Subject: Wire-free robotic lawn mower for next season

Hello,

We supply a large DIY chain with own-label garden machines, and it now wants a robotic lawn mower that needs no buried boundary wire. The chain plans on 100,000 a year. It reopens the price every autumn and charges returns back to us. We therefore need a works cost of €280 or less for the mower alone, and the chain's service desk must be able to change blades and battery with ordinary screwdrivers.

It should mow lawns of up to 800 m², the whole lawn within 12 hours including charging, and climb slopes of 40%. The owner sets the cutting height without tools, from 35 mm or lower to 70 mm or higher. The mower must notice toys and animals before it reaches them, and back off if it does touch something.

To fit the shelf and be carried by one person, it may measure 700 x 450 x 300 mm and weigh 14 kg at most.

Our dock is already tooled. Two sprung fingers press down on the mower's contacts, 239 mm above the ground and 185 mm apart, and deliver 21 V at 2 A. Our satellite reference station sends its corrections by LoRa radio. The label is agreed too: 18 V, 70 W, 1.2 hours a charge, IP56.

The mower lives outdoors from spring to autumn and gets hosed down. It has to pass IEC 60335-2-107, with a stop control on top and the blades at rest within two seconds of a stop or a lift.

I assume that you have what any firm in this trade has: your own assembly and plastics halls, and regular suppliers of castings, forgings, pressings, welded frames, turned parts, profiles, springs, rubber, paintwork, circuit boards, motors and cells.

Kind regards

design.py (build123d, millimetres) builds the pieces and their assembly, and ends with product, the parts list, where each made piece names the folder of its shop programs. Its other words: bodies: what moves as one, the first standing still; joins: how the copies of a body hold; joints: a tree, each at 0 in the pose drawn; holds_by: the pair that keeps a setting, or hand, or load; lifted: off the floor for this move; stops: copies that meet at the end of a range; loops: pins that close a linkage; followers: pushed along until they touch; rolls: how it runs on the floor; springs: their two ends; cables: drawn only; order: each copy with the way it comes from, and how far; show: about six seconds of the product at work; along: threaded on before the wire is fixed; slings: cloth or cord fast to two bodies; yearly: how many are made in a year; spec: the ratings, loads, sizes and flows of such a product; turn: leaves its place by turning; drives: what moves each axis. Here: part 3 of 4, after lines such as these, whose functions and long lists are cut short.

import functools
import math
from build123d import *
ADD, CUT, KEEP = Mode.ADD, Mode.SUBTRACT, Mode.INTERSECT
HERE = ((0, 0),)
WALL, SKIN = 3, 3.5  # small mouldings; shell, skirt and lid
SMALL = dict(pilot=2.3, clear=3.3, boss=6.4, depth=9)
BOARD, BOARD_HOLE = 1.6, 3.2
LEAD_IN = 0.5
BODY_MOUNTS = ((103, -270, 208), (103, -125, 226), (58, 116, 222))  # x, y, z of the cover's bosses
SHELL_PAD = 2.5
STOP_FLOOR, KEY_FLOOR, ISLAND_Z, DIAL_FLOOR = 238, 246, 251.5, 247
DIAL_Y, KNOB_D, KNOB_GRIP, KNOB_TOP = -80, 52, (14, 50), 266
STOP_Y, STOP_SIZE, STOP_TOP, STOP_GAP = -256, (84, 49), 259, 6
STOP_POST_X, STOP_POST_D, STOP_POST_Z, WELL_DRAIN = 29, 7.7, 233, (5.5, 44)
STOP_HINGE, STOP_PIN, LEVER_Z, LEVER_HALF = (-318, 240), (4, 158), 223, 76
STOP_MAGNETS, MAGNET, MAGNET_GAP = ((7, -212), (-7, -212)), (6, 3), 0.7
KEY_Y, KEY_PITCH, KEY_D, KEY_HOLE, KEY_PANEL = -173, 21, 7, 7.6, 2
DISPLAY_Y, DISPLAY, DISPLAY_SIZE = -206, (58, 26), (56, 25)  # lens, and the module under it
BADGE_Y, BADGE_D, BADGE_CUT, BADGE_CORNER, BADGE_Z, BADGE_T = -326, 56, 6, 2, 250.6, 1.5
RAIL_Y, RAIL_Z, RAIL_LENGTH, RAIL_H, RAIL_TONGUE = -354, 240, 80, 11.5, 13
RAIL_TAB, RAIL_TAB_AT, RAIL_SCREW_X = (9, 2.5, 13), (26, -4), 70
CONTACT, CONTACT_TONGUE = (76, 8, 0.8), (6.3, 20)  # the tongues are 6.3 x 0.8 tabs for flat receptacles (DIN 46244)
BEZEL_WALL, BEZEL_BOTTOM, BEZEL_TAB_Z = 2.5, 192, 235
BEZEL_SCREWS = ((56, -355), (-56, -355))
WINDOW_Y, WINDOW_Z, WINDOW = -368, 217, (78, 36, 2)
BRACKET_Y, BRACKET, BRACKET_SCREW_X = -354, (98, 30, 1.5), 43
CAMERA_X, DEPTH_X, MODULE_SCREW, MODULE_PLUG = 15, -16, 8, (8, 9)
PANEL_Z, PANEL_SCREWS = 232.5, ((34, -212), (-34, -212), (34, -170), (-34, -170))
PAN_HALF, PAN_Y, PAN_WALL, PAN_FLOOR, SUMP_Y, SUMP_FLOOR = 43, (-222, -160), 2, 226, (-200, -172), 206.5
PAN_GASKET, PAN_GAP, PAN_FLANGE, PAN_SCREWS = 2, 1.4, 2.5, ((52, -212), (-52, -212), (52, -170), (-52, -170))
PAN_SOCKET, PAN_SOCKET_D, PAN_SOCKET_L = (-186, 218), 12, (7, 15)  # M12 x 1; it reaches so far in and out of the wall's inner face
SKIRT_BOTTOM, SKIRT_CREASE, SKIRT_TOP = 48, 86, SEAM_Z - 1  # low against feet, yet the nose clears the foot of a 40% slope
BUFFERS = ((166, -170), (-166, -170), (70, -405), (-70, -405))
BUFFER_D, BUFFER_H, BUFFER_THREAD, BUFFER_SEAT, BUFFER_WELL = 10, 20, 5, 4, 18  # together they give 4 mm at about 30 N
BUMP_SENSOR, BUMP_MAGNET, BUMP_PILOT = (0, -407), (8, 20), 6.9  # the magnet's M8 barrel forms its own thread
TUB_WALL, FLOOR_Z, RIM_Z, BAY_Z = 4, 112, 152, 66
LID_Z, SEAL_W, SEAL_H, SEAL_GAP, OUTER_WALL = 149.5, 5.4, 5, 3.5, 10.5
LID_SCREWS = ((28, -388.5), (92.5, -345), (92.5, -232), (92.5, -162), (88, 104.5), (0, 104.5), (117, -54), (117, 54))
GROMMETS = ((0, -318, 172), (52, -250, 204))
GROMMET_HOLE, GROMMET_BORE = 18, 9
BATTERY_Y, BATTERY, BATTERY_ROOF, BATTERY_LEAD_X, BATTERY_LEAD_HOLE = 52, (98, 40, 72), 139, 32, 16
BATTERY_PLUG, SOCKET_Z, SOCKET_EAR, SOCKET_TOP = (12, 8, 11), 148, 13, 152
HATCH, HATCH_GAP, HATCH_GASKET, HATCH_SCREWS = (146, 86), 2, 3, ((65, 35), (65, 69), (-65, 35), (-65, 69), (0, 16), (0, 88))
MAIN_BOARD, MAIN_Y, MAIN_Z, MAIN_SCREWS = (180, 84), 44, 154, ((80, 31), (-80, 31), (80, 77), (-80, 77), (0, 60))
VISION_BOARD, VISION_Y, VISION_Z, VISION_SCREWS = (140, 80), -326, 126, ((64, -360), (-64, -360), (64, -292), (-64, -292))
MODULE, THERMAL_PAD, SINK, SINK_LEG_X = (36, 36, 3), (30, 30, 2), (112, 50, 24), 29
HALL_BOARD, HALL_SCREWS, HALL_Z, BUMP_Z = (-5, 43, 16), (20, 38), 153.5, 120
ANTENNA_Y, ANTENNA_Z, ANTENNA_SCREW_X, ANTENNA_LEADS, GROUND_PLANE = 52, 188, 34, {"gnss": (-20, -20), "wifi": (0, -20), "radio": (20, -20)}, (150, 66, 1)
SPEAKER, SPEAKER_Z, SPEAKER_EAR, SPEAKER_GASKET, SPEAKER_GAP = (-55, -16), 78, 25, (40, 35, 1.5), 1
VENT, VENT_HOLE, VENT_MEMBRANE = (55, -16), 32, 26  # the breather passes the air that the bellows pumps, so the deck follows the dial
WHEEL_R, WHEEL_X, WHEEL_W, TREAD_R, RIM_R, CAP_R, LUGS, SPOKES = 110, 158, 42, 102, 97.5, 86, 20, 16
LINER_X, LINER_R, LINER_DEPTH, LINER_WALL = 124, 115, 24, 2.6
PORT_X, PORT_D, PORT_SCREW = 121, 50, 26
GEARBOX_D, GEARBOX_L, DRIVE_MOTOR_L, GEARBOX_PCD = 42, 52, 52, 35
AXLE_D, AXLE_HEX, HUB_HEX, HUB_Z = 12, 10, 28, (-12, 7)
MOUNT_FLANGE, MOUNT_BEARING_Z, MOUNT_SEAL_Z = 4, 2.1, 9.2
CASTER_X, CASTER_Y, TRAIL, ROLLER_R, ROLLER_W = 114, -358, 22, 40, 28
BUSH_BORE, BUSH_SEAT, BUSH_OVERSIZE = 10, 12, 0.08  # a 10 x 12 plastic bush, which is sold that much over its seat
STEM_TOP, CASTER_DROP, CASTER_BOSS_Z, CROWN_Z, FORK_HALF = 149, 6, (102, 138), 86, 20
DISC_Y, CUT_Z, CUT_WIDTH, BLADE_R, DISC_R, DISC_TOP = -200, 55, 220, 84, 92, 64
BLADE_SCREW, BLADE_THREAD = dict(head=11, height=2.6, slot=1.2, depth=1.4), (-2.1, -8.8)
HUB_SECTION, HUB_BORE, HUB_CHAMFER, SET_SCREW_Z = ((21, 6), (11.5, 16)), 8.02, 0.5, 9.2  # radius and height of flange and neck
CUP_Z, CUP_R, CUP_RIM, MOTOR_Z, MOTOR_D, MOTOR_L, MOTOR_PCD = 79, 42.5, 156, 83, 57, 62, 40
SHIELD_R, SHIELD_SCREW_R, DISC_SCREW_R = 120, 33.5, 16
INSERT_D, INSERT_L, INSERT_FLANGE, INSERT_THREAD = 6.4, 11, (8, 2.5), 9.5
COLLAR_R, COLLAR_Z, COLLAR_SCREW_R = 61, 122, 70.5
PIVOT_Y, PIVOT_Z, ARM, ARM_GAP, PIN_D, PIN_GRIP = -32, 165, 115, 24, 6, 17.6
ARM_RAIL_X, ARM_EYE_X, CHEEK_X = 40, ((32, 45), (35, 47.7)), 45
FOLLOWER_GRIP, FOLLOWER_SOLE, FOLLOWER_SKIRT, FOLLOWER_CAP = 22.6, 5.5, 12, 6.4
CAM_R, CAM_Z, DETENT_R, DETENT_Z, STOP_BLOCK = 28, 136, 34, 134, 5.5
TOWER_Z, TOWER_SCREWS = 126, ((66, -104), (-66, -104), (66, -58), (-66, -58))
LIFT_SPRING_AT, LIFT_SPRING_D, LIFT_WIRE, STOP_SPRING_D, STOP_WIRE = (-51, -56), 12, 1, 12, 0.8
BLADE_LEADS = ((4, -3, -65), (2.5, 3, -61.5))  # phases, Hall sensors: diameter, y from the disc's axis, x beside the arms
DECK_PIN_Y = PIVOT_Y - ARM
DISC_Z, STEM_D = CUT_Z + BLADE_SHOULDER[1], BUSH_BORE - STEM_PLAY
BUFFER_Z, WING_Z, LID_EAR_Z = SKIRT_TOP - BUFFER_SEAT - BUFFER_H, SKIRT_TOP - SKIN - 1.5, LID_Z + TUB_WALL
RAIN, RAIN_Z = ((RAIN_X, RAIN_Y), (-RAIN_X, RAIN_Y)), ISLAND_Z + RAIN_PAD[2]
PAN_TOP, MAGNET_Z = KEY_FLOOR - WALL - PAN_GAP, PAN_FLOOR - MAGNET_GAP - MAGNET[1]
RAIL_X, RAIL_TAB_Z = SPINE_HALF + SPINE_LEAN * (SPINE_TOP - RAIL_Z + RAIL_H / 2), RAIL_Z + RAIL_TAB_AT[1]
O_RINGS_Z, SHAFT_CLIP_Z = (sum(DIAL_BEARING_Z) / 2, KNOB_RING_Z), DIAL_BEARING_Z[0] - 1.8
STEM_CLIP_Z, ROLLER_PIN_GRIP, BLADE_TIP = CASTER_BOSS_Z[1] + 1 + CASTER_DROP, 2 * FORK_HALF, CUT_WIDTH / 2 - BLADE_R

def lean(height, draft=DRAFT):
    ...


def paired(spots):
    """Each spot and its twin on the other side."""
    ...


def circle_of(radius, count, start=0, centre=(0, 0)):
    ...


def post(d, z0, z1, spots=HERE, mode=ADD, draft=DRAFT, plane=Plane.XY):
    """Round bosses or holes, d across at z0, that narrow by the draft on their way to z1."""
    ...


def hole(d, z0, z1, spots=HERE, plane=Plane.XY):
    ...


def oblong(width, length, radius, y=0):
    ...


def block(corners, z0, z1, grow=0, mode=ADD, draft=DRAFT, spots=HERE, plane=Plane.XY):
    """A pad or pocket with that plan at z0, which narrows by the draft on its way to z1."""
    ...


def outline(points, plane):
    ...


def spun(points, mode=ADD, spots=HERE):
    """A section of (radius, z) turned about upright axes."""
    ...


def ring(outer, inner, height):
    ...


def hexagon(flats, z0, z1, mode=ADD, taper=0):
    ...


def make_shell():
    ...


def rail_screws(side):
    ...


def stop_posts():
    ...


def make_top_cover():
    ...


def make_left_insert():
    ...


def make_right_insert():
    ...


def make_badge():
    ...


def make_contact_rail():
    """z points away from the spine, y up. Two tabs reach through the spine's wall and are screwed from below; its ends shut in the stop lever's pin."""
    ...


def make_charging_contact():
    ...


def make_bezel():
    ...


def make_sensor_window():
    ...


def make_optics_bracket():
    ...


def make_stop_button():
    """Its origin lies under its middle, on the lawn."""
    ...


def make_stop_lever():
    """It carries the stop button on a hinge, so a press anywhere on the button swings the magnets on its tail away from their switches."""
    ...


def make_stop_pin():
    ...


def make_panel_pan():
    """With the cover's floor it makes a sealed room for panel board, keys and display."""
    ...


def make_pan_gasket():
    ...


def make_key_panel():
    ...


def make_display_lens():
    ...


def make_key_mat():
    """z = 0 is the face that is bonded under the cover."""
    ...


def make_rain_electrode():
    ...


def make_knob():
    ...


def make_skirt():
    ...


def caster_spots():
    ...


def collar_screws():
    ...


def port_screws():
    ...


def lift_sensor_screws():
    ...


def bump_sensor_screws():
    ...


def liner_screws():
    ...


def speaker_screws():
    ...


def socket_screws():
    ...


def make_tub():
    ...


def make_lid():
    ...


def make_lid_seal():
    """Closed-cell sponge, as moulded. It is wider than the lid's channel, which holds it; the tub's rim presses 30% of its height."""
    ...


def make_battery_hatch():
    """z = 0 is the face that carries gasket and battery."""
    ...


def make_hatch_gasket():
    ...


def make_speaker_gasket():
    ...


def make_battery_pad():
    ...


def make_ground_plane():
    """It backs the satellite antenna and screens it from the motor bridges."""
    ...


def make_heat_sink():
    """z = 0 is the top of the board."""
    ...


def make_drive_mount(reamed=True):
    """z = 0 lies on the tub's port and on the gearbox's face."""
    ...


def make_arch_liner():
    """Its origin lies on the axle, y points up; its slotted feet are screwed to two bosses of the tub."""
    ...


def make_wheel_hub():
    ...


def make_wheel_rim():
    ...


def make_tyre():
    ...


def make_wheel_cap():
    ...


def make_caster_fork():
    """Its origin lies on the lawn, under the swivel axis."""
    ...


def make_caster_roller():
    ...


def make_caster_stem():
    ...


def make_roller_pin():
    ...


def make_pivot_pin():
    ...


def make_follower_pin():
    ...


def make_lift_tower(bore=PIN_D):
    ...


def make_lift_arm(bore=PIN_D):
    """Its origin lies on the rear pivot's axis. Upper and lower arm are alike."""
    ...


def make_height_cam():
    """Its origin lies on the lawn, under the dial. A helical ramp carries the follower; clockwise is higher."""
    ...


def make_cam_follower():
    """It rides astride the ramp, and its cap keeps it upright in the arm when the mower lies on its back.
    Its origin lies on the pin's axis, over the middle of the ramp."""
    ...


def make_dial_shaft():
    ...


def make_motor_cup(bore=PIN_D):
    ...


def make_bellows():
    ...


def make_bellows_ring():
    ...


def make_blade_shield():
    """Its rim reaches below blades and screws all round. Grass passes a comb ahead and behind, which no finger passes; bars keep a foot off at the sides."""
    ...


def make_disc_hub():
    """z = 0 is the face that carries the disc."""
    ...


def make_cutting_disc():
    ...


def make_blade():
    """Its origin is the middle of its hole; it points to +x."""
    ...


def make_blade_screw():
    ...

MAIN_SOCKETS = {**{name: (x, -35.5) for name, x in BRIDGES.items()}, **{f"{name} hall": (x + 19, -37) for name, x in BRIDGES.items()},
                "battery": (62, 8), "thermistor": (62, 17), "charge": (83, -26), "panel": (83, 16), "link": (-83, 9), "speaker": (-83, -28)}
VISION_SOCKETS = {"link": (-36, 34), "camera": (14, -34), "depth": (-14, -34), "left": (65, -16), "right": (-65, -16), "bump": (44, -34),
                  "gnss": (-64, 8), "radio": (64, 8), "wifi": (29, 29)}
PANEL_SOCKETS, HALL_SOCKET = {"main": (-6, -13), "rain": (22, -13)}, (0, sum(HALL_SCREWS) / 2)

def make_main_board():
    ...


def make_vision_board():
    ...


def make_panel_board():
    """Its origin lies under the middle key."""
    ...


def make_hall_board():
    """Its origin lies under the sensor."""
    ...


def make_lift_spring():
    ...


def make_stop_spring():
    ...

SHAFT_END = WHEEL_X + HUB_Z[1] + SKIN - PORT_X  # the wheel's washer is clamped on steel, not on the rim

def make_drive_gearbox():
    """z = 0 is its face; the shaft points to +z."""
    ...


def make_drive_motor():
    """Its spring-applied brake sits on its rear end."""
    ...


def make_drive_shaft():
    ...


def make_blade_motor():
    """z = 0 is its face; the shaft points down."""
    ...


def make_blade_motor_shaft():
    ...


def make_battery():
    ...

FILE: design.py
def make_battery_socket():
    """z = 0 is the underside of its ears."""
    (length, width, _), mouth = BATTERY_PLUG, BATTERY_ROOF + WALL + 0.5 - SOCKET_Z
    with BuildPart() as socket:
        block(oblong(length + 5, width + 5, 3), mouth, SOCKET_TOP - SOCKET_Z, draft=0)
        block(oblong(9, 2 * SOCKET_EAR + 9, 4), 0, 2, draft=0)
        block(oblong(length, width, 2), mouth, -0.5, 0.2, CUT, 0)
        block(oblong(length, width, 2), mouth, mouth + 1, 1.2, CUT, 45)
        hole(SMALL["clear"], 0, 2, circle_of(SOCKET_EAR, 2, 90))
    return socket.part


def sensor_module(width, height, body, lenses):
    """z = 0 is its back, with an M8 socket; lenses are (x, diameter, reach)."""
    with BuildPart() as module:
        block(oblong(width, height, 2), 0, body, draft=0)
        post(MODULE_PLUG[0], 0, -MODULE_PLUG[1], draft=0)
        for x, d, reach in lenses:
            spun([(0, body), (d / 2, body), (d / 2, reach - 1.5), (d / 4, reach - 0.3), (0, reach)], spots=[(x, 0)])
        hole(2, 0, 4.5, [(s * MODULE_SCREW, s * MODULE_SCREW * 0.75) for s in (1, -1)])
    return module.part


def make_camera():
    return sensor_module(22, 22, 6, [(0, 14, 13.5)])


def make_depth_sensor():
    return sensor_module(32, 18, 9, [(-7, 10, 13), (8, 7, 12)])


def make_antenna():
    with BuildPart() as antenna:
        block(oblong(2 * ANTENNA_SCREW_X + 10, 58, 6), -BOARD, 0, draft=0)
        block(oblong(45, 45, 3), 0, 6, draft=0)
        block(oblong(35, 35, 3), 6, 11, draft=0)
        hole(BOARD_HOLE, -BOARD, 0, paired([(ANTENNA_SCREW_X, 0)]))
    return antenna.part


def make_panel_socket():
    """z = 0 is the face of its flange, which seals on the pan's wall."""
    inside, outside = PAN_SOCKET_L
    with BuildPart() as socket:
        hexagon(15, -WALL, 0)
        post(PAN_SOCKET_D, -inside, outside, draft=0)
        chamfer(socket.edges().group_by(Axis.Z)[-1], LEAD_IN)
    return socket.part


def make_socket_nut():
    with BuildPart() as nut:
        hexagon(15, 0, WALL)
        hole(PAN_SOCKET_D, 0, WALL)
    return nut.part


def make_blade_insert():
    """z = 0 is the face that takes the shoulder of the blade's screw."""
    with BuildPart() as insert:
        post(INSERT_D, 0, INSERT_L, draft=0)
        hexagon(INSERT_FLANGE[0], INSERT_L - INSERT_FLANGE[1], INSERT_L)
        chamfer(insert.edges().group_by(Axis.Z)[0], 0.2)
        hole(4, 0, INSERT_THREAD)
    return insert.part


def make_compute_module():
    with BuildPart() as module:
        block(oblong(*MODULE[:2], 1), 0, MODULE[2], draft=0)
    return module.part


def make_thermal_pad():
    with BuildPart() as pad:
        block(oblong(*THERMAL_PAD[:2], 1), 0, THERMAL_PAD[2], draft=0)
    return pad.part


def make_display():
    with BuildPart() as display:
        block(oblong(*DISPLAY_SIZE, 0.5), 0, KEY_FLOOR - WALL - PANEL_Z - 0.5, draft=0)
    return display.part


def make_speaker():
    with BuildPart() as speaker:
        spun([(0, 1.6), (17.4, 0.7), (17.4, 0), (20, 0), (20, 2), (16.3, 3.7), (8.5, 3.7), (8.5, 5.5), (0, 5.5)])
        block(oblong(11, 8, 3), 0, 1.5, draft=0, spots=paired([(SPEAKER_EAR - 1.5, 0)]))
        hole(SMALL["clear"], 0, 1.5, paired([(SPEAKER_EAR, 0)]))
    return speaker.part


def make_rubber_post():
    with BuildPart() as buffer:
        post(BUFFER_D, 0, BUFFER_H, draft=0)
        hole(4, 0, BUFFER_THREAD)
        hole(4, BUFFER_H - BUFFER_THREAD, BUFFER_H)
    return buffer.part


def make_bump_magnet():
    """z = 0 is its pole face."""
    r, length = BUMP_MAGNET[0] / 2, BUMP_MAGNET[1]
    with BuildPart() as barrel:
        spun([(0, 0), (r - 0.8, 0), (r, 0.8), (r, length - 0.8), (r - 0.8, length), (0, length)])
        with Locations((0, 0, length)):
            Box(4 * r, 1.2, 4, mode=CUT)
    return barrel.part


def make_breather():
    """z = 0 under its head. A grille keeps sticks and clippings off its membrane."""
    r, foot = VENT_HOLE / 2 + 0.2, -TUB_WALL - 2.5
    with BuildPart() as plug:
        spun([(0, 3), (r + 2, 3), (r + 3, 0), (r, 0), (r, -TUB_WALL), (r + 1.2, -TUB_WALL), (r - 0.6, foot), (0, foot)])
        hole(VENT_MEMBRANE, foot + 2, 2.6)
        hole(3, foot, foot + 2, [*circle_of(5, 6), *circle_of(10, 12)])
    return plug.part


def make_lip_seal():
    with BuildPart() as seal:
        spun([(10.65, 7), (11, 6.3), (11, 0.7), (10.65, 0), (9.7, 0), (9.6, 5), (8.1, 5), (8.1, 0.4), (7.6, 0.4), (6, 2), (7.4, 5), (7.5, 7)])
    return seal.part


def make_bush():
    with BuildPart() as bush:
        bore, seat = BUSH_BORE / 2 + 0.03, (BUSH_SEAT + BUSH_OVERSIZE) / 2
        spun([(bore, 1), (9, 1), (9, 0), (seat, 0), (seat, -8.2), (seat - 0.3, -9), (bore, -9)])
    return bush.part


def make_grommet():
    r, bore = GROMMET_HOLE / 2, GROMMET_BORE / 2
    with BuildPart() as grommet:
        spun([(bore, 2), (r + 2, 2), (r + 2.5, 0), (r, 0), (r, -SKIN), (r + 1, -SKIN), (r - 0.5, -SKIN - 3), (bore, -SKIN - 3)])
    return grommet.part


def make_plunger_body():
    with BuildPart() as body:
        spun([(1.64, 0), (2.5, 0), (3, -0.5), (3, -13.5), (2.5, -14), (0, -14), (0, -8.6), (1.8, -8.6), (1.8, -0.2), (1.64, -0.2)])
        with Locations((0, 0, -14)):
            Box(8, 1, 2.4, mode=CUT)
    return body.part


def make_plunger_ball():
    with BuildPart() as ball:
        with Locations((0, 0, -0.75)):
            Sphere(1.75)
    return ball.part


def make_o_ring(bore, cord):
    with BuildPart() as seal:
        Torus((bore + cord) / 2, cord / 2)
    return seal.part


def make_e_clip(seat, outside, thick):
    """It opens toward -x."""
    with BuildPart() as clip:
        add(ring(outside, seat, thick))
        extrude(outline([(0, 0.41 * seat), (-seat / 3, 0.41 * seat), (-outside, 0.6 * seat), (-outside, -0.6 * seat), (-seat / 3, -0.41 * seat), (0, -0.41 * seat)], Plane.XY),
                thick, dir=(0, 0, 1), mode=CUT)
    return clip.part


def make_screw(d, length, head, height, kind):
    """z = 0 under the head. kind: tapping or pan (cross recess), button or cap (hexagon socket)."""
    tip = [(0, -length), (0.1 * d, -length), (d / 2, 0.8 * d - length)] if kind == "tapping" else [(0, -length), (0.39 * d, -length), (d / 2, 0.12 * d - length)]
    crown = {"cap": [(head / 2, height - 0.3), (head / 2 - 0.3, height)], "button": [(head / 2, 0.15 * height), (0.4 * head, 0.65 * height), (0.22 * head, height)]}
    with BuildPart() as screw:
        spun([*tip, (d / 2, 0), (head / 2, 0), *crown.get(kind, [(head / 2, 0.55 * height), (head / 3, height)]), (0, height)])
        if kind in crown:
            hexagon(0.8 * d if kind == "cap" else 0.62 * d, 0.4 * height, height, CUT)
        else:
            with Locations((0, 0, height)):
                Box(d, d / 4, height, mode=CUT)
                Box(d / 4, d, height, mode=CUT)
    return screw.part


def make_set_screw():
    with BuildPart() as screw:
        spun([(0, 0), (2, 0), (2, -7.3), (1.25, -8), (0, -8)])
        hexagon(2, -2.5, 0, CUT)
    return screw.part


# ---------------------------------------------------------------- places
UP, DOWN, LEFT, RIGHT, FORWARD, REARWARD = (0, 0, 1), (0, 0, -1), (1, 0, 0), (-1, 0, 0), (0, -1, 0), (0, 1, 0)
SIDES = (1, -1)
HOME = Location()
DECK = Pos(0, DISC_Y)


def facing(origin, z, x=None):
    return Plane(origin, x_dir=x or ((0, 0, -1) if z[0] else (1, 0, 0)), z_dir=z).location


def heads(spots, z, way=UP):
    return [facing((x, y, z), way) for x, y in spots]


PORTS = [facing((s * PORT_X, 0, WHEEL_R), (s, 0, 0)) for s in SIDES]
WHEELS = [facing((s * WHEEL_X, 0, WHEEL_R), (s, 0, 0)) for s in SIDES]
GEARBOX_SCREWS = [at * Pos(x, y, MOUNT_FLANGE) for at in PORTS for x, y in circle_of(GEARBOX_PCD / 2, 4, 45)]
CASTERS = [Pos(x, y) for x, y in caster_spots()]
RAILS = [facing((s * RAIL_X, RAIL_Y, RAIL_Z), (s, 0, 0), (0, s, 0)) for s in SIDES]
PAN_WALL_X, PAN_WALL_WAY = PAN_HALF - PAN_WALL - lean(PAN_TOP - PAN_SOCKET[1]), (1, 0, -lean(1))
PAN_PORT = facing((PAN_WALL_X, *PAN_SOCKET), PAN_WALL_WAY, REARWARD)
BRACKET_AT = facing((0, BRACKET_Y, WINDOW_Z), FORWARD)
PIVOT_PINS = [facing((s * x, y, z), (-s, 0, 0), UP) for y, x in ((PIVOT_Y, CHEEK_X + 4.4), (DECK_PIN_Y, ARM_EYE_X[1][1] + 0.3))
              for z in (PIVOT_Z, PIVOT_Z + ARM_GAP) for s in SIDES]
ROLLER_PINS = [at * facing((FORK_HALF - 0.05, TRAIL, ROLLER_R), RIGHT) for at in CASTERS]
FOLLOWER_PIN = facing((CHEEK_X, DIAL_Y, PIVOT_Z), RIGHT, UP)
BLADES = [DECK * Rot(0, 0, 120 * k) * Pos(BLADE_R, 0) for k in range(3)]
PLUNGER = facing((-DETENT_R - 0.3, DIAL_Y, DETENT_Z), LEFT)
HALLS = [*(Pos(x, y, HALL_Z) for x, y in caster_spots()), Location((*BUMP_SENSOR, BUMP_Z), -90)]
VISION_TOP = VISION_Z + BOARD
HATCH_Z, GROUND_PLANE_Z = BAY_Z - HATCH_GAP, ANTENNA_Z - BOARD - GROUND_PLANE[2]
MODULE_SCREWS = [BRACKET_AT * facing((x + s * MODULE_SCREW, s * MODULE_SCREW * 0.75, -BRACKET[2]), DOWN) for x in (CAMERA_X, DEPTH_X) for s in SIDES]

# Thread-forming screws by what they fasten; copies are numbered in this order.
SHORT_SCREWS = {
    "ring": heads(collar_screws(), COLLAR_Z + 4),
    "tower": heads(TOWER_SCREWS, TOWER_Z + WALL),
    "lid": heads(paired(LID_SCREWS), LID_EAR_Z),
    "shield": heads(circle_of(SHIELD_SCREW_R, 4, 0, (0, DISC_Y)), CUP_Z - WALL, DOWN),
    "stop": heads(stop_posts(), STOP_POST_Z - 2.5, DOWN),
    "liner": heads(liner_screws(), LID_EAR_Z + LINER_WALL),
}
LONG_SCREWS = {
    **{f"mount {s}": [facing((s * (PORT_X + MOUNT_FLANGE), y, z), (s, 0, 0)) for y, z in port_screws()] for s in SIDES},
    "hatch": heads(HATCH_SCREWS, HATCH_Z - WALL, DOWN),
    "body": [facing((x, y, z - SHELL_PAD - WALL), DOWN) for x, y, z in paired(BODY_MOUNTS)],
}
SMALL_SCREWS = {
    "speaker": heads(speaker_screws(), SPEAKER_Z + 1.5),
    "socket": heads(socket_screws(), SOCKET_Z + 2),
    "main": heads(MAIN_SCREWS, MAIN_Z + BOARD),
    "vision": heads(VISION_SCREWS, VISION_TOP),
    "sink": heads(paired([(SINK_LEG_X, VISION_Y)]), VISION_Z, DOWN),
    "hall": heads(lift_sensor_screws(), HALL_Z + BOARD) + heads(bump_sensor_screws(), BUMP_Z + BOARD),
    "antenna": heads(paired([(ANTENNA_SCREW_X, ANTENNA_Y)]), GROUND_PLANE_Z, DOWN),
    "panel": heads(PANEL_SCREWS, PANEL_Z - BOARD, DOWN),
    "pan": heads(PAN_SCREWS, PAN_TOP - PAN_FLANGE, DOWN),
    **{f"rail {s}": heads(rail_screws(s), RAIL_TAB_Z - RAIL_TAB[1] / 2, DOWN) for s in SIDES},
    "bracket": [BRACKET_AT * facing((s * BRACKET_SCREW_X, 0, -BRACKET[2]), DOWN) for s in SIDES],
    "bezel": heads(BEZEL_SCREWS, BEZEL_TAB_Z - 2.6, DOWN),
}


def every(groups):
    return [at for group in groups.values() for at in group]


if __name__ == "__main__":
    rail, contact, electrode, stop_spring = make_contact_rail(), make_charging_contact(), make_rain_electrode(), make_stop_spring()

    liner, mount, hub, rim, tyre, cap = make_arch_liner(), make_drive_mount(), make_wheel_hub(), make_wheel_rim(), make_tyre(), make_wheel_cap()
    gearbox, drive_motor, drive_shaft, lip_seal = make_drive_gearbox(), make_drive_motor(), make_drive_shaft(), make_lip_seal()
    outer_ring, inner_ring, port_seal = ring(21, 14.9, 5), ring(14.7, 12, 5), make_o_ring(52, 2)
    fork, roller, stem, roller_pin, bush = make_caster_fork(), make_caster_roller(), make_caster_stem(), make_roller_pin(), make_bush()
    arm, pivot_pin, blade, blade_screw, hall_board = make_lift_arm(), make_pivot_pin(), make_blade(), make_blade_screw(), make_hall_board()
    small_clip, large_clip, magnet, insert = make_e_clip(5, 11, 0.7), make_e_clip(8, 16, 1), ring(MAGNET[0], 0, MAGNET[1]), make_blade_insert()
    rubber_post, grommet, wheel_washer = make_rubber_post(), make_grommet(), ring(20, 5.3, 1.2)
    sealing_washer, shaft_ring = ring(7, 4.5, 1), make_o_ring(7.5, 1.5)
    short_screw, long_screw, small_screw = (make_screw(*sizes, "tapping") for sizes in ((3.9, 13, 7.4, 3.2), (3.9, 16, 7.4, 3.2), (2.9, 9.5, 5.5, 2.4)))
    button_screw, motor_screw = (make_screw(4, length, 7.6, 2.2, "button") for length in (8, 10))
    gearbox_screw, wheel_screw, module_screw = make_screw(4, 10, 7, 4, "cap"), make_screw(5, 10, 8.5, 5, "cap"), make_screw(2, 5, 4, 1.6, "pan")

    assembly = Compound(children=[
        HOME * make_tub(),  # Tub-1
        HOME * make_lid(),  # Lid-1
        Pos(0, 0, RIM_Z + SEAL_GAP - SEAL_H) * make_lid_seal(),  # Lid seal-1
        *[Pos(*at) * grommet for at in GROMMETS],  # Grommet
        HOME * make_shell(),  # Shell-1
        HOME * make_skirt(),  # Skirt-1
        *[Pos(x, y, BUFFER_Z) * rubber_post for x, y in BUFFERS],  # Rubber post
        *[at * button_screw for at in heads(BUFFERS, BUFFER_Z - BUFFER_SEAT, DOWN) + heads(BUFFERS, SKIRT_TOP)],  # Post screw
        HOME * make_top_cover(),  # Top cover-1
        HOME * make_left_insert(),  # Left insert-1
        HOME * make_right_insert(),  # Right insert-1
        Pos(0, BADGE_Y, BADGE_Z) * make_badge(),  # Badge-1
        *[at * rail for at in RAILS],  # Contact rail
        *[at * Location((0, CONTACT[2] - 2, 9), (90, 0, 0)) * contact for at in RAILS],  # Charging contact
        HOME * make_bezel(),  # Bezel-1
        facing((0, WINDOW_Y, WINDOW_Z), FORWARD) * make_sensor_window(),  # Sensor window-1
        BRACKET_AT * Pos(0, 0, -BRACKET[2]) * make_optics_bracket(),  # Optics bracket-1
        BRACKET_AT * Pos(CAMERA_X, 0) * make_camera(),  # Camera-1
        BRACKET_AT * Pos(DEPTH_X, 0) * make_depth_sensor(),  # Depth sensor-1
        *[at * module_screw for at in MODULE_SCREWS],  # Module screw
        Pos(0, STOP_Y) * make_stop_button(),  # Stop button-1
        *[Pos(x, y, STOP_FLOOR) * stop_spring for x, y in stop_posts()],  # Stop spring
        HOME * make_stop_lever(),  # Stop lever-1
        facing((0, *STOP_HINGE), LEFT) * make_stop_pin(),  # Stop pin-1
        Pos(0, 0, KEY_FLOOR) * make_key_panel(),  # Key panel-1
        Pos(0, DISPLAY_Y, KEY_FLOOR) * make_display_lens(),  # Display lens-1
        Pos(0, KEY_Y, KEY_FLOOR - WALL) * make_key_mat(),  # Key mat-1
        *[Pos(x, y, RAIN_Z) * electrode for x, y in RAIN],  # Rain electrode
        Pos(0, DIAL_Y) * make_knob(),  # Knob-1
        Pos(0, KEY_Y, PANEL_Z - BOARD) * make_panel_board(),  # Panel board-1
        Pos(0, DISPLAY_Y, PANEL_Z) * make_display(),  # Display-1
        HOME * make_panel_pan(),  # Panel pan-1
        Pos(0, 0, PAN_TOP) * make_pan_gasket(),  # Pan gasket-1
        PAN_PORT * make_panel_socket(),  # Panel socket-1
        PAN_PORT * Pos(0, 0, PAN_WALL) * make_socket_nut(),  # Socket nut-1
        Pos(0, MAIN_Y, MAIN_Z) * make_main_board(),  # Main board-1
        Pos(0, VISION_Y, VISION_Z) * make_vision_board(),  # Vision board-1
        Pos(0, VISION_Y, VISION_TOP) * make_compute_module(),  # Compute module-1
        Pos(0, VISION_Y, VISION_TOP + MODULE[2]) * make_thermal_pad(),  # Thermal pad-1
        Pos(0, VISION_Y, VISION_TOP) * make_heat_sink(),  # Heat sink-1
        *[at * hall_board for at in HALLS],  # Hall board
        *[Pos(x, y, STEM_TOP) * magnet for x, y in caster_spots()],  # Caster magnet
        Pos(*BUMP_SENSOR, SKIRT_TOP - SKIN) * make_bump_magnet(),  # Bump magnet-1
        *[Pos(x, y, MAGNET_Z) * magnet for x, y in STOP_MAGNETS],  # Stop magnet
        Pos(0, ANTENNA_Y, ANTENNA_Z) * make_antenna(),  # Antenna-1
        Pos(0, ANTENNA_Y, GROUND_PLANE_Z) * make_ground_plane(),  # Ground plane-1
        Pos(*SPEAKER, SPEAKER_Z) * make_speaker(),  # Speaker-1
        Pos(*SPEAKER, SPEAKER_Z - SPEAKER_GAP) * make_speaker_gasket(),  # Speaker gasket-1
        Pos(*VENT, BAY_Z + TUB_WALL) * make_breather(),  # Breather-1
        Pos(BATTERY_LEAD_X, BATTERY_Y, SOCKET_Z) * make_battery_socket(),  # Battery socket-1
        Pos(0, BATTERY_Y, HATCH_Z) * make_battery(),  # Battery-1
        Pos(-14, BATTERY_Y, HATCH_Z + BATTERY[2]) * make_battery_pad(),  # Battery pad-1
        Pos(0, BATTERY_Y, HATCH_Z) * make_battery_hatch(),  # Battery hatch-1
        Pos(0, BATTERY_Y, HATCH_Z) * make_hatch_gasket(),  # Hatch gasket-1
        *[facing((s * LINER_X, 0, WHEEL_R), (s, 0, 0), (0, s, 0)) * liner for s in SIDES],  # Arch liner
        *[at * mount for at in PORTS],  # Drive mount
        *[at * gearbox for at in PORTS],  # Drive gearbox
        *[at * drive_motor for at in PORTS],  # Drive motor
        *[at * drive_shaft for at in PORTS],  # Drive shaft
        *[at * Pos(0, 0, MOUNT_BEARING_Z) * outer_ring for at in PORTS],  # Bearing outer ring
        *[at * Pos(0, 0, MOUNT_BEARING_Z) * inner_ring for at in PORTS],  # Bearing inner ring
        *[at * Pos(0, 0, MOUNT_SEAL_Z) * lip_seal for at in PORTS],  # Lip seal
        *[at * Pos(0, 0, 0.75) * port_seal for at in PORTS],  # Port O-ring
        *[at * sealing_washer for at in GEARBOX_SCREWS],  # Sealing washer
        *[at * Pos(0, 0, 1) * gearbox_screw for at in GEARBOX_SCREWS],  # Gearbox screw
        *[at * hub for at in WHEELS],  # Wheel hub
        *[at * rim for at in WHEELS],  # Wheel rim
        *[at * tyre for at in WHEELS],  # Tyre
        *[at * Rot(0, 0, 90) * cap for at in WHEELS],  # Wheel cap
        *[at * Pos(0, 0, HUB_Z[1] + SKIN) * wheel_washer for at in WHEELS],  # Wheel washer
        *[at * Pos(0, 0, HUB_Z[1] + SKIN + 1.2) * wheel_screw for at in WHEELS],  # Wheel screw
        *[at * fork for at in CASTERS],  # Caster fork
        *[at * stem for at in CASTERS],  # Caster stem
        *[at * facing((0, TRAIL, ROLLER_R), LEFT) * roller for at in CASTERS],  # Caster roller
        *[at * roller_pin for at in ROLLER_PINS],  # Roller pin
        *[at * bush for at in heads(caster_spots(), CASTER_BOSS_Z[1]) + heads(caster_spots(), CASTER_BOSS_Z[0], DOWN)],  # Caster bush
        HOME * make_lift_tower(),  # Lift tower-1
        *[Pos(0, PIVOT_Y, z) * arm for z in (PIVOT_Z, PIVOT_Z + ARM_GAP)],  # Lift arm
        *[at * pivot_pin for at in PIVOT_PINS],  # Pivot pin
        *[at * Pos(0, 0, PIN_GRIP) * small_clip for at in PIVOT_PINS],  # Small clip
        *[at * Pos(0, 0, ROLLER_PIN_GRIP) * small_clip for at in ROLLER_PINS],  # Small clip
        FOLLOWER_PIN * Pos(0, 0, FOLLOWER_GRIP) * small_clip,  # Small clip-11
        *[at * Location((0, 0, STEM_CLIP_Z), -90) * large_clip for at in CASTERS],  # Large clip
        Location((0, DIAL_Y, SHAFT_CLIP_Z), 90) * large_clip,  # Large clip-3
        FOLLOWER_PIN * make_follower_pin(),  # Follower pin-1
        Pos(CAM_R, DIAL_Y, PIVOT_Z) * make_cam_follower(),  # Cam follower-1
        Pos(*LIFT_SPRING_AT, TOWER_Z + WALL) * make_lift_spring(),  # Lift spring-1
        Pos(0, DIAL_Y) * make_height_cam(),  # Height cam-1
        Pos(0, DIAL_Y) * make_dial_shaft(),  # Dial shaft-1
        *[Pos(0, DIAL_Y, z) * shaft_ring for z in O_RINGS_Z],  # Shaft O-ring
        PLUNGER * make_plunger_body(),  # Plunger body-1
        PLUNGER * make_plunger_ball(),  # Plunger ball-1
        DECK * make_motor_cup(),  # Motor cup-1
        DECK * make_bellows(),  # Bellows-1
        DECK * Pos(0, 0, COLLAR_Z) * make_bellows_ring(),  # Bellows ring-1
        DECK * make_blade_shield(),  # Blade shield-1
        DECK * Pos(0, 0, MOTOR_Z - 0.75) * make_o_ring(48, 2),  # Motor O-ring-1
        DECK * Pos(0, 0, MOTOR_Z) * make_blade_motor(),  # Blade motor-1
        DECK * Pos(0, 0, MOTOR_Z) * make_blade_motor_shaft(),  # Blade motor shaft-1
        *[DECK * at * motor_screw for at in heads(circle_of(MOTOR_PCD / 2, 4, 45), CUP_Z, DOWN)],  # Motor screw
        DECK * Pos(0, 0, DISC_TOP) * make_disc_hub(),  # Disc hub-1
        DECK * facing((3.3 + 8, 0, DISC_TOP + SET_SCREW_Z), LEFT) * make_set_screw(),  # Set screw-1
        DECK * make_cutting_disc(),  # Cutting disc-1
        *[DECK * at * button_screw for at in heads([*circle_of(DISC_SCREW_R, 3, 60), (0, 0)], DISC_TOP - WALL, DOWN)],  # Disc screw
        *[at * Pos(0, 0, DISC_Z) * insert for at in BLADES],  # Blade insert
        *[at * Pos(0, 0, CUT_Z) * blade for at in BLADES],  # Blade
        *[at * facing((0, 0, CUT_Z), DOWN) * blade_screw for at in BLADES],  # Blade screw
        *[at * short_screw for at in every(SHORT_SCREWS)],  # Short screw
        *[at * long_screw for at in every(LONG_SCREWS)],  # Long screw
        *[at * small_screw for at in every(SMALL_SCREWS)],  # Small screw
    ])


# ---------------------------------------------------------------- product
def copies(name, *numbers):
    return [f"{name}-{n}" for n in numbers]


def screws(job):
    """The copies that do this job."""
    for name, groups in (("Short screw", SHORT_SCREWS), ("Long screw", LONG_SCREWS), ("Small screw", SMALL_SCREWS)):
        jobs = [key for key, group in groups.items() for _ in group]
        if job in groups:
            return copies(name, *(n + 1 for n, key in enumerate(jobs) if key == job))


def made(name, material, finish, **more):
    return {name: {"folder": name.lower().replace(" ", "_"), "material": material, "finish": finish, **more}}


def tapped(d, pitch, spots, z0, z1):
    return [{"male": False, "d": d, "pitch": pitch, "from": [x, y, z0], "to": [x, y, z1]} for x, y in spots]


def put(names, way=UP, travel=60, **more):
    return {"put": [names] if isinstance(names, str) else names, "from": list(way), "travel": travel, **more}


def group(name, first, *steps):
    return {"group": name, "steps": [{"put": [first]}, *steps]}


def hinge(name, on, at, axis, **more):
    return {"name": name, "type": "hinge", "on": on, "moves": name, "at": list(at), "axis": list(axis), **more}


def drive_unit(n, s):
    out, inward = (s, 0, 0), (-s, 0, 0)
    return [
        group(f"drive {n}", f"Drive mount-{n}", put([f"Bearing outer ring-{n}", f"Bearing inner ring-{n}"], inward, 25), put(f"Port O-ring-{n}", inward, 20),
              put([f"Drive gearbox-{n}", f"Drive motor-{n}", f"Drive shaft-{n}"], inward, 70),
              *(put(copies(name, *range(4 * n - 3, 4 * n + 1)), out, 45) for name in ("Sealing washer", "Gearbox screw")), put(f"Lip seal-{n}", out, 45)),
        put(f"@drive {n}", out, 170), put(screws(f"mount {s}"), out, 45)]


def caster(n):
    return [
        group(f"caster {n}", f"Caster fork-{n}", put(f"Caster stem-{n}", DOWN, 125), put(f"Caster roller-{n}", DOWN, 60),
              put(f"Roller pin-{n}", LEFT, 50), put(f"Small clip-{8 + n}", DOWN, 40)),
        put(f"@caster {n}", DOWN, 100), put(f"Large clip-{n}", FORWARD, 30), put(f"Caster magnet-{n}", UP, 20)]


def wheel(n, s):
    out = (s, 0, 0)
    return [
        # the rim is injected round the hub, then the tyre round the rim, each in its mould
        group(f"wheel {n}", f"Wheel hub-{n}", put(f"Wheel rim-{n}", out, 45), {"put": [f"Tyre-{n}"], "in_place": "poured"}),
        put(f"@wheel {n}", out, 80), put(f"Wheel washer-{n}", out, 30), put(f"Wheel screw-{n}", out, 40), put(f"Wheel cap-{n}", out, 30)]


def pivots(*numbers):
    return [*(put(f"Pivot pin-{n}", LEFT if n % 2 else RIGHT, 26) for n in numbers), put(copies("Small clip", *numbers), UP, 50)]


def rail_steps(n, s):
    out = (s, 0, 0)
    return [group(f"rail {n}", f"Contact rail-{n}", put(f"Charging contact-{n}", out, 30)), put(f"@rail {n}", out, 50), put(screws(f"rail {s}"), DOWN, 70)]


GEARMOTOR = "brushless planetary gear motor 42 mm, 18 V 30 W, 169:1, 40 rpm, 4.5 N m, Hall sensors, spring-applied brake 0.03 N m on the motor's shaft"
BLADE_MOTOR = "brushless motor 57 mm, 18 V 80 W, 2500 rpm, 0.3 N m, Hall sensors, sealed shaft"
PLUNGER_NAME = "ball plunger M6 x 14, slot, steel, 7 to 14 N"
BLACK, DARK, GREY = "#1c1c1e plastic", "#353638 plastic", "#55575a plastic"
SIDE_NAMES = ((1, 1, "left"), (2, -1, "right"))
MODULE_THREADS = tapped(2, 0.4, [(s * MODULE_SCREW, s * MODULE_SCREW * 0.75) for s in SIDES], 0, 4.5)


def lead(d, finish, *corners, on_deck=0):
    """A cable along these corners, each bent round; its first corners may ride on the cutting deck."""
    corners = [Vector(corner) for corner in corners]
    ways = [(b - a).normalized() for a, b in zip(corners, corners[1:])]
    through = [(0, corners[0], ways[0])]
    for k, (before, corner, after) in enumerate(zip(ways, corners[1:], ways[1:]), 1):
        reach = 3.2 * d * math.tan(math.radians(before.get_angle(after)) / 2)
        through += [(k, corner - before * reach, before), (k, corner + after * reach, after)]
    through.append((len(ways), corners[-1], ways[-1]))
    return {"d": d, "finish": finish, "through": [["deck" if k < on_deck else "frame", *([round(v, 2) for v in vector] for vector in (at, way))] for k, at, way in through]}


def wires(count, *corners):
    """Single cores side by side: plus, ground and signal."""
    shifts = [Vector(0.9, 0.9, 0.9) * (k - (count - 1) / 2) for k in range(count)]
    return [lead(1.2, finish, *(Vector(corner) + shift for corner in corners)) for finish, shift in zip((RED, SHEATH, SIGNAL), shifts)]


def plugged(spot, board_y, board_z, height, aside=(0, 0)):
    """The last corners of a lead that drops from that height into a socket."""
    x, y = spot[0] + aside[0], spot[1] + aside[1] + board_y
    return (x, y, height), (x, y, board_z)


def to_main(socket, height, aside=(0, 0)):
    return plugged(MAIN_SOCKETS[socket], MAIN_Y, MAIN_Z + BOARD, height, aside)


def to_vision(socket, height=155):
    return plugged(VISION_SOCKETS[socket], VISION_Y, VISION_TOP, height)


def to_panel(socket, height, aside=(0, 0)):
    return plugged(PANEL_SOCKETS[socket], KEY_Y, PANEL_Z - BOARD, height, aside)


def through_grommet(n, aside, z0, z1):
    x, y = GROMMETS[n][0] + aside[0], GROMMETS[n][1] + aside[1]
    return (x, y, z0), (x, y, z1)


SHEATH, RED, SIGNAL = "black rubber", "red rubber", "grey rubber"
MOTOR_END, MOTOR_TOP = PORT_X - GEARBOX_L - DRIVE_MOTOR_L, MOTOR_Z + MOTOR_L
CONTACTS_Z = HATCH_Z + BATTERY[2] + BATTERY_PLUG[2]  # inside the battery's socket, where its leads meet the pack's blades
TONGUE_END, TONGUE_Y, TONGUE_Z = RAIL_X + 9 - CONTACT_TONGUE[1], RAIL_Y + RAIL_TONGUE, RAIL_Z - 2 + CONTACT[2] / 2
PAN_IN, PAN_OUT = PAN_WALL_X - PAN_SOCKET_L[0], PAN_WALL_X + PAN_SOCKET_L[1]
PAN_LEAD_Y, PAN_LEAD_Z = PAN_SOCKET
CABLES = [
    *(lead(d, finish, (BATTERY_LEAD_X + dx, BATTERY_Y + dy, CONTACTS_Z), (BATTERY_LEAD_X + dx, BATTERY_Y + dy, z), *to_main(socket, z, (aside, 0)))
      for d, finish, dx, dy, z, socket, aside in ((3.2, RED, 2.5, -2, 175, "battery", -2.5), (3.2, SHEATH, -2.5, -2, 180, "battery", 2.5), (2, SIGNAL, 0, 3, 174, "thermistor", 0))),
    *(cable for _, s, side in SIDE_NAMES for cable in (
        lead(4, SHEATH, (s * MOTOR_END, -8, WHEEL_R + 15), (s * 3, -8, WHEEL_R + 15), (s * 3, -8, 178), *to_main(side, 178)),
        lead(2.5, SIGNAL, (s * MOTOR_END, -2, WHEEL_R + 16), (s * 8, -2, WHEEL_R + 16), (s * 8, -2, 184), *to_main(f"{side} hall", 184)))),
    # the blade motor's leads run beside the lift arms, from pivot to pivot, so they keep their length at every height
    *(lead(d, finish, (-5, DISC_Y + dy, MOTOR_TOP), (-5, DISC_Y + dy, PIVOT_Z), (x, DISC_Y + dy, PIVOT_Z), (x, DECK_PIN_Y, PIVOT_Z - 9), (x, PIVOT_Y - 4, PIVOT_Z),
           (x, -12, z), *to_main(socket, z), on_deck=4)
      for (d, dy, x), finish, z, socket in zip(BLADE_LEADS, (SHEATH, SIGNAL), (190, 195), ("blade", "blade hall"))),
    lead(5, SIGNAL, *to_main("link", 178)[::-1], (-83, -50, 178), (-70, -95, 165), (-70, -255, 150), *to_vision("link", 150)),
    # The leads through the grommets lie in loops under the lid, so that it lifts 120 mm with them plugged in, and on it, so that the top cover lifts 100 mm.
    lead(4, SIGNAL, *to_main("panel", 182)[::-1], (83, -50, 182), (66, -95, 179), (69, -282, 179), (37, -282, 179), *through_grommet(1, (-1.4, 1.4), 179, 219),
         (114, -244, 219), (114, *PAN_SOCKET), (PAN_OUT, *PAN_SOCKET)),
    lead(4, SIGNAL, (PAN_IN, PAN_LEAD_Y, PAN_LEAD_Z - 1), *to_panel("main", PAN_LEAD_Z - 1)),
    *(lead(2.4, finish, *to_main("charge", 172 - 2 * s, (0, -2 * s))[::-1], (83, -50, 172 - 2 * s), (71, -95, 172 - 2 * s), (72, -274, 172 - 2 * s), (47, -274, 172 - 2 * s),
           *through_grommet(1, aside, 172 - 2 * s, 214.5), *loop, (s * 66, TONGUE_Y, 192), (s * 36, TONGUE_Y, 200), (s * 36, TONGUE_Y, TONGUE_Z), (s * TONGUE_END, TONGUE_Y, TONGUE_Z))
      for s, finish, aside, loop in ((1, RED, (2.6, -0.4), ((66, -292, 202),)), (-1, SHEATH, (0.2, -2.7), ((50, -284, 206), (-66, -284, 203))))),
    # the rain electrodes' wires are a branch of the panel cable's plug
    *(wire for s, (x, y) in zip(SIDES, RAIN) for wire in (
        lead(1.2, SIGNAL, (x, y, RAIN_Z - 12), (x, y, 233 + s), (70, -150, 233 + s), (70, PAN_LEAD_Y + 3.5, PAN_LEAD_Z + s), (PAN_OUT, PAN_LEAD_Y + 3.5, PAN_LEAD_Z + s)),
        lead(1.2, SIGNAL, (PAN_IN, PAN_LEAD_Y + s, PAN_LEAD_Z + 3), *to_panel("rain", PAN_LEAD_Z + 3, (s, s))))),
    *(lead(3, SHEATH, (x, BRACKET_Y + MODULE_PLUG[1], WINDOW_Z), (x, -302, WINDOW_Z), (s * 56, -302, 206), (s * 56, -330, 196), *through_grommet(0, (1.7 * s, -2.3), 196, 156),
           (s * 4, -268, 156), (s * 36, -268, 156), (s * 36, VISION_Y + VISION_SOCKETS[socket][1], 156), *to_vision(socket, 156))
      for s, x, socket in ((1, CAMERA_X, "camera"), (-1, DEPTH_X, "depth"))),
    *(wire for _, s, side in SIDE_NAMES for wire in wires(3, *plugged(HALL_SOCKET, CASTER_Y, HALL_Z + BOARD, 183, (s * CASTER_X, 0))[::-1],
                                                          *through_grommet(0, (2.5 * s, 1), 183, 160.5), (s * 6, -262, 160.5), (s * 65, -262, 160.5), *to_vision(side, 160.5))),
    *wires(3, *plugged(HALL_SOCKET[::-1], BUMP_SENSOR[1], BUMP_Z + BOARD, 148)[::-1], (12, -394, 156), (12, -384, 177), (10, -335, 187), (10, -308, 188),
           *through_grommet(0, (0.3, 2.2), 188, 160.5), (0, -256, 160.5), (44, -256, 156), *to_vision("bump", 156)),
    *(lead(1.8, SHEATH, *((ANTENNA_LEADS[socket][0], ANTENNA_Y + ANTENNA_LEADS[socket][1], z) for z in (ANTENNA_Z - BOARD, way[0][2])), *way, *to_vision(socket, way[-1][2]))
      for socket, way in (("gnss", ((-76, 24, 177), (-76, -50, 170), (-74, -95, 142))), ("radio", ((76, 24, 177), (76, -50, 170), (74, -95, 142))),
                          ("wifi", ((73, 20, 173), (73, -50, 166), (70, -95, 146), (70, -268, 146))))),
    *wires(2, (SPEAKER[0] - 7, SPEAKER[1] - 5, SPEAKER_Z + 5), (-86, -28, SPEAKER_Z + 5), (-86, -28, 170), *to_main("speaker", 170)),
]

product = {
    "name": "Wire-free robotic lawn mower",
    "yearly": 100000,
    "pieces": {
        **made("Shell", "ASA", "#f4f4f4 plastic"),
        **made("Skirt", "PP", "#2a2a2b plastic"),
        **made("Top cover", "ASA", DARK),
        **made("Left insert", "PC", "#2b2c2e plastic"),
        **made("Right insert", "PC", "#2b2c2e plastic"),
        **made("Badge", "PC", "#9b9b9b plastic"),
        **made("Contact rail", "ASA", BLACK),
        **made("Charging contact", "brass C260", "nickel"),
        **made("Bezel", "ASA", BLACK),
        **made("Sensor window", "PC", "clear"),
        **made("Optics bracket", "aluminium 5052-H32", "aluminium"),
        **made("Stop button", "ASA", "#f5282d plastic"),
        **made("Stop lever", "PA6-GF30", BLACK),
        **made("Stop pin", "stainless steel 304", "stainless steel"),
        **made("Stop spring", "stainless steel 304", "stainless steel"),
        **made("Key panel", "PC", GREY),
        **made("Display lens", "PC", "#141416 plastic"),
        **made("Key mat", "TPU", "#c4c4c4 rubber"),
        **made("Panel pan", "PC-ABS", BLACK),
        **made("Pan gasket", "foam", "black foam"),
        **made("Rain electrode", "stainless steel 316", "stainless steel"),
        **made("Knob", "PA6", BLACK),
        **made("Tub", "PP-GF30", BLACK),
        **made("Lid", "PP-GF30", BLACK),
        **made("Lid seal", "foam", "black foam"),
        **made("Battery hatch", "PC-ABS", BLACK),
        **made("Hatch gasket", "foam", "black foam"),
        **made("Speaker gasket", "foam", "black foam"),
        **made("Battery pad", "foam", "black foam"),
        **made("Ground plane", "galvanised steel DX51D", "zinc steel"),
        **made("Heat sink", "aluminium A380", "aluminium"),
        **made("Main board", "FR4", "green"),
        **made("Vision board", "FR4", "green"),
        **made("Panel board", "FR4", "green"),
        **made("Hall board", "FR4", "green"),
        **made("Arch liner", "PP", BLACK),
        **made("Drive mount", "PA6-GF30", BLACK),
        **made("Wheel hub", "sintered stainless steel", "stainless steel"),
        **made("Wheel rim", "PP-GF30", BLACK),
        **made("Tyre", "TPE", "#202021 rubber"),
        **made("Wheel cap", "ASA", "#232325 plastic"),
        **made("Caster fork", "PA6-GF30", BLACK),
        **made("Caster roller", "PA6", BLACK),
        **made("Caster stem", "stainless steel 304", "stainless steel"),
        **made("Roller pin", "stainless steel 304", "stainless steel"),
        **made("Lift tower", "PA6-GF30", GREY),
        **made("Lift arm", "PA6-GF30", GREY),
        **made("Pivot pin", "cold-heading steel C10C", "zinc steel"),
        **made("Follower pin", "cold-heading steel C10C", "zinc steel"),
        **made("Lift spring", "stainless steel 304", "stainless steel"),
        **made("Height cam", "acetal (POM)", "#eeeae0 plastic"),
        **made("Cam follower", "acetal (POM)", "#eeeae0 plastic"),
        **made("Dial shaft", "stainless steel 303", "stainless steel"),
        **made("Motor cup", "PA6-GF30", BLACK),
        **made("Bellows", "rubber EPDM", "black rubber"),  # 40 Shore A, so that the deck's weight stretches it
        **made("Bellows ring", "PA6-GF30", GREY),
        **made("Blade shield", "PP", BLACK),
        **made("Disc hub", "aluminium 6061-T6", "aluminium",
               threads=[*tapped(4, 0.7, circle_of(DISC_SCREW_R, 3, 60), 0, 6), {"male": False, "d": 4, "pitch": 0.7, "from": [4, 0, SET_SCREW_Z], "to": [11.5, 0, SET_SCREW_Z]}]),
        **made("Cutting disc", "PA6-GF30", DARK),
        **made("Blade", "stainless steel 420", "stainless steel"),
        **made("Blade screw", "stainless steel 304", "stainless steel",
               threads=[{"male": True, "d": 4, "pitch": 0.7, "from": [0, 0, BLADE_THREAD[0]], "to": [0, 0, BLADE_THREAD[1]]}]),
        "Drive gearbox": {"bought": GEARMOTOR, "material": "steel", "finish": "steel", "grams": 390, "threads": tapped(4, 0.7, circle_of(GEARBOX_PCD / 2, 4, 45), 0, -8)},
        "Drive motor": {"bought": GEARMOTOR, "material": "steel", "finish": "zinc steel", "grams": 355},
        "Drive shaft": {"bought": GEARMOTOR, "material": "stainless steel 420", "finish": "steel", "grams": 48, "threads": tapped(5, 0.8, HERE, SHAFT_END, SHAFT_END - 13)},
        "Blade motor": {"bought": BLADE_MOTOR, "material": "steel", "finish": "zinc steel", "grams": 650, "threads": tapped(4, 0.7, circle_of(MOTOR_PCD / 2, 4, 45), 0, 8)},
        "Blade motor shaft": {"bought": BLADE_MOTOR, "material": "stainless steel 420", "finish": "steel", "grams": 22,
                              "threads": tapped(4, 0.7, HERE, DISC_TOP - MOTOR_Z, DISC_TOP - MOTOR_Z + 7)},
        "Battery": {"bought": "lithium-ion battery pack 18 V 5 Ah, ten 18650 cells, with protection board, fuse, thermistor and blade plug", "material": "ABS", "finish": "#2f6fd0 plastic", "grams": 620},
        "Battery socket": {"bought": "blind-mate socket for the pack's blade plug, 4 poles, 25 A, with two ears and potted leads", "material": "PA6", "finish": "black plastic", "grams": 6},
        "Camera": {"bought": "fisheye USB camera module, 150 degrees, sealed to IP67, M8 socket, 5 V 1 W", "material": "aluminium", "finish": "black plastic", "grams": 14, "threads": MODULE_THREADS},
        "Depth sensor": {"bought": "3D time-of-flight sensor module, sealed to IP67, M8 socket, 5 V 1.5 W", "material": "aluminium", "finish": "black plastic", "grams": 18, "threads": MODULE_THREADS},
        "Antenna": {"bought": "combination antenna: dual-band GNSS patch, LoRa and Wi-Fi, three U.FL leads, 3.3 V", "material": "ceramic", "finish": "#d9d2bd plastic", "grams": 85},
        "Compute module": {"bought": "quad-core vision computing module with Wi-Fi, 3.3 V 4 W", "material": "FR4", "finish": "steel", "grams": 9},
        "Thermal pad": {"bought": "self-adhesive thermal gap pad 30 x 30 x 2, 5 W/mK", "material": "silicone", "finish": "#8fa3b8 rubber", "grams": 5},
        "Display": {"bought": "LED display module 56 x 25, 5 V, I2C", "material": "PC", "finish": "black plastic", "grams": 14},
        "Panel socket": {"bought": "M12 panel socket, 12 poles, A-coded, IP67, with its O-ring and flying leads", "material": "brass", "finish": "nickel", "grams": 14,
                         "threads": [{"male": True, "d": PAN_SOCKET_D, "pitch": 1, "from": [0, 0, 0], "to": [0, 0, PAN_SOCKET_L[1]]}]},
        "Socket nut": {"bought": "panel nut M12 x 1, 15 across flats", "material": "brass", "finish": "nickel", "grams": 2, "threads": tapped(PAN_SOCKET_D, 1, HERE, 0, WALL)},
        "Speaker": {"bought": "small loudspeaker 40 x 5.5 with two ears, waterproof, 8 ohm, 1 W", "material": "zinc steel", "finish": "zinc steel", "grams": 11},
        "Breather": {"bought": "snap-in vent plug with a PTFE membrane, 16 l/min at 12 mbar, for a 32 mm hole, 4 mm wall", "material": "silicone", "finish": "#d8d8d8 rubber", "grams": 5},
        "Rubber post": {"bought": "rubber buffer mount 10 x 20 M4, two tapped holes, 40 Shore A", "material": "rubber", "finish": "black rubber", "grams": 4,
                        "threads": [*tapped(4, 0.7, HERE, 0, BUFFER_THREAD), *tapped(4, 0.7, HERE, BUFFER_H, BUFFER_H - BUFFER_THREAD)]},
        "Bump magnet": {"bought": "sensor magnet in a threaded barrel M8 x 20, slot, with a 4 x 4 NdFeB core, south pole at its face", "material": "stainless steel 304", "finish": "stainless steel", "grams": 6,
                        "threads": [{"male": True, "d": BUMP_MAGNET[0], "pitch": -1.25, "from": [0, 0, BUMP_MAGNET[1]], "to": [0, 0, 0]}]},
        # each grommet is potted round its leads when the harness is made
        "Grommet": {"bought": "sealing cable grommet for an 18 mm hole, 3.5 mm panel", "material": "rubber EPDM", "finish": "black rubber", "grams": 2},
        "Lip seal": {"bought": "rotary shaft seal 12 x 22 x 7, type A, nbr", "material": "rubber", "finish": "black rubber", "grams": 4.1},
        "Caster bush": {"bought": "flanged plain bush 10 x 12 x 10, flange 18, plastic", "material": "filled pa6 with solid lubricant", "finish": "dark grey plastic", "grams": 0.71},
        "Plunger body": {"bought": PLUNGER_NAME, "material": "mild steel", "finish": "blackened steel", "grams": 2.4,
                         "threads": [{"male": True, "d": 6, "pitch": -1, "from": [0, 0, -14], "to": [0, 0, 0]}]},
        "Plunger ball": {"bought": PLUNGER_NAME, "material": "hardened steel", "finish": "hardened steel", "grams": 0.2},
        "Wheel washer": {"bought": "large or penny washer M5, 20 x 1.2, stainless", "material": "stainless steel 304", "finish": "stainless steel", "grams": 2.8},
        "Sealing washer": {"bought": "bonded seal M4, 4.5 x 7 x 1, nitrile", "material": "stainless steel 304", "finish": "stainless steel", "grams": 0.2},
        "Bearing outer ring": {"bought": "BEARING 6801"},
        "Bearing inner ring": {"bought": "BEARING 6801"},
        "Port O-ring": {"bought": "ORING 52x2"},
        "Motor O-ring": {"bought": "ORING 48x2"},
        "Shaft O-ring": {"bought": "ORING 7.5x1.5"},
        "Caster magnet": {"bought": "MAGNET 6x3"},
        "Stop magnet": {"bought": "MAGNET 6x3"},
        "Blade insert": {"bought": "blind press-in insert M4 x 11, knurled barrel 6.4, hexagon flange 8", "material": "brass", "finish": "brass", "grams": 2.5,
                         "threads": tapped(4, 0.7, HERE, 0, INSERT_THREAD)},

        # the M4 and M5 screws, the blade screws too, have a thread-locking patch
        **{name: {"bought": size, "finish": "stainless steel"} for name, size in (
            ("Small clip", "DIN6799 5"), ("Large clip", "DIN6799 8"), ("Short screw", "TAPPING 3.9x13"), ("Long screw", "TAPPING 3.9x16"),
            ("Small screw", "TAPPING 2.9x9.5"), ("Post screw", "ISO7380 M4x8"), ("Disc screw", "ISO7380 M4x8"), ("Motor screw", "ISO7380 M4x10"),
            ("Gearbox screw", "ISO4762 M4x10"), ("Wheel screw", "ISO4762 M5x10"), ("Module screw", "ISO7045 M2x5"), ("Set screw", "ISO4026 M4x8"))},
    },
    "bodies": {
        "frame": ["Tub-1"],
        **{f"{side} wheel": [f"{name}-{n}" for name in ("Drive shaft", "Bearing inner ring", "Wheel hub", "Wheel rim", "Tyre", "Wheel cap", "Wheel washer", "Wheel screw")]
           for n, _, side in SIDE_NAMES},
        **{f"{side} caster": [*(f"{name}-{n}" for name in ("Caster fork", "Caster stem", "Roller pin", "Large clip", "Caster magnet")), f"Small clip-{8 + n}"] for n, _, side in SIDE_NAMES},
        **{f"{side} roller": [f"Caster roller-{n}"] for n, _, side in SIDE_NAMES},
        "dial": ["Knob-1", "Dial shaft-1", "Height cam-1", *copies("Shaft O-ring", 1, 2), "Large clip-3"],
        "detent": ["Plunger ball-1"],
        "follower": ["Cam follower-1"],
        "lower arm": ["Lift arm-1", "Follower pin-1", "Small clip-11"],
        "upper arm": ["Lift arm-2"],
        "deck": ["Motor cup-1", "Bellows-1", "Motor O-ring-1", "Blade motor-1", "Blade shield-1", *copies("Motor screw", 1, 2, 3, 4), *screws("shield"), *copies("Pivot pin", 5, 6, 7, 8), *copies("Small clip", 5, 6, 7, 8)],
        "disc": ["Blade motor shaft-1", "Disc hub-1", "Set screw-1", "Cutting disc-1", *copies("Disc screw", 1, 2, 3, 4), *copies("Blade insert", 1, 2, 3), *copies("Blade screw", 1, 2, 3)],
        **{f"blade {n}": [f"Blade-{n}"] for n in (1, 2, 3)},
        "stop": ["Stop lever-1", "Stop button-1", *copies("Stop magnet", 1, 2), *screws("stop")],
    },
    "joins": [
        *([name, "Top cover-1", "glue"] for name in ("Left insert-1", "Right insert-1", "Badge-1", "Key panel-1", "Display lens-1", "Key mat-1")),
        ["Sensor window-1", "Bezel-1", "glue"],
        ["Breather-1", "Tub-1", "snap"], ["Battery pad-1", "Battery-1", "glue"],
        ["Hatch gasket-1", "Battery hatch-1", "glue"], ["Speaker gasket-1", "Speaker-1", "glue"], ["Pan gasket-1", "Panel pan-1", "glue"], ["Lid seal-1", "Lid-1", "press"],
        ["Compute module-1", "Vision board-1", "solder"], ["Thermal pad-1", "Compute module-1", "glue"], ["Display-1", "Panel board-1", "solder"],
        *([f"Caster bush-{n}", "Tub-1", "press"] for n in (1, 2, 3, 4)),  # fork and clip shut their flanges in
        *(join for n in (1, 2) for join in (
            [f"Rain electrode-{n}", "Top cover-1", "press"], [f"Charging contact-{n}", f"Contact rail-{n}", "glue"], [f"Grommet-{n}", "Lid-1", "snap"],
            [f"Bearing inner ring-{n}", f"Drive shaft-{n}", "press"], [f"Lip seal-{n}", f"Drive mount-{n}", "press"],
            [f"Wheel rim-{n}", f"Wheel hub-{n}", "overmould"], [f"Tyre-{n}", f"Wheel rim-{n}", "overmould"], [f"Wheel cap-{n}", f"Wheel rim-{n}", "snap"],
            [f"Caster stem-{n}", f"Caster fork-{n}", "press"], [f"Caster magnet-{n}", f"Caster stem-{n}", "glue"], [f"Stop magnet-{n}", "Stop lever-1", "glue"])),
        ["Knob-1", "Shaft O-ring-2", "press"],
        *([f"Blade insert-{n}", "Cutting disc-1", "press"] for n in (1, 2, 3)),
    ],
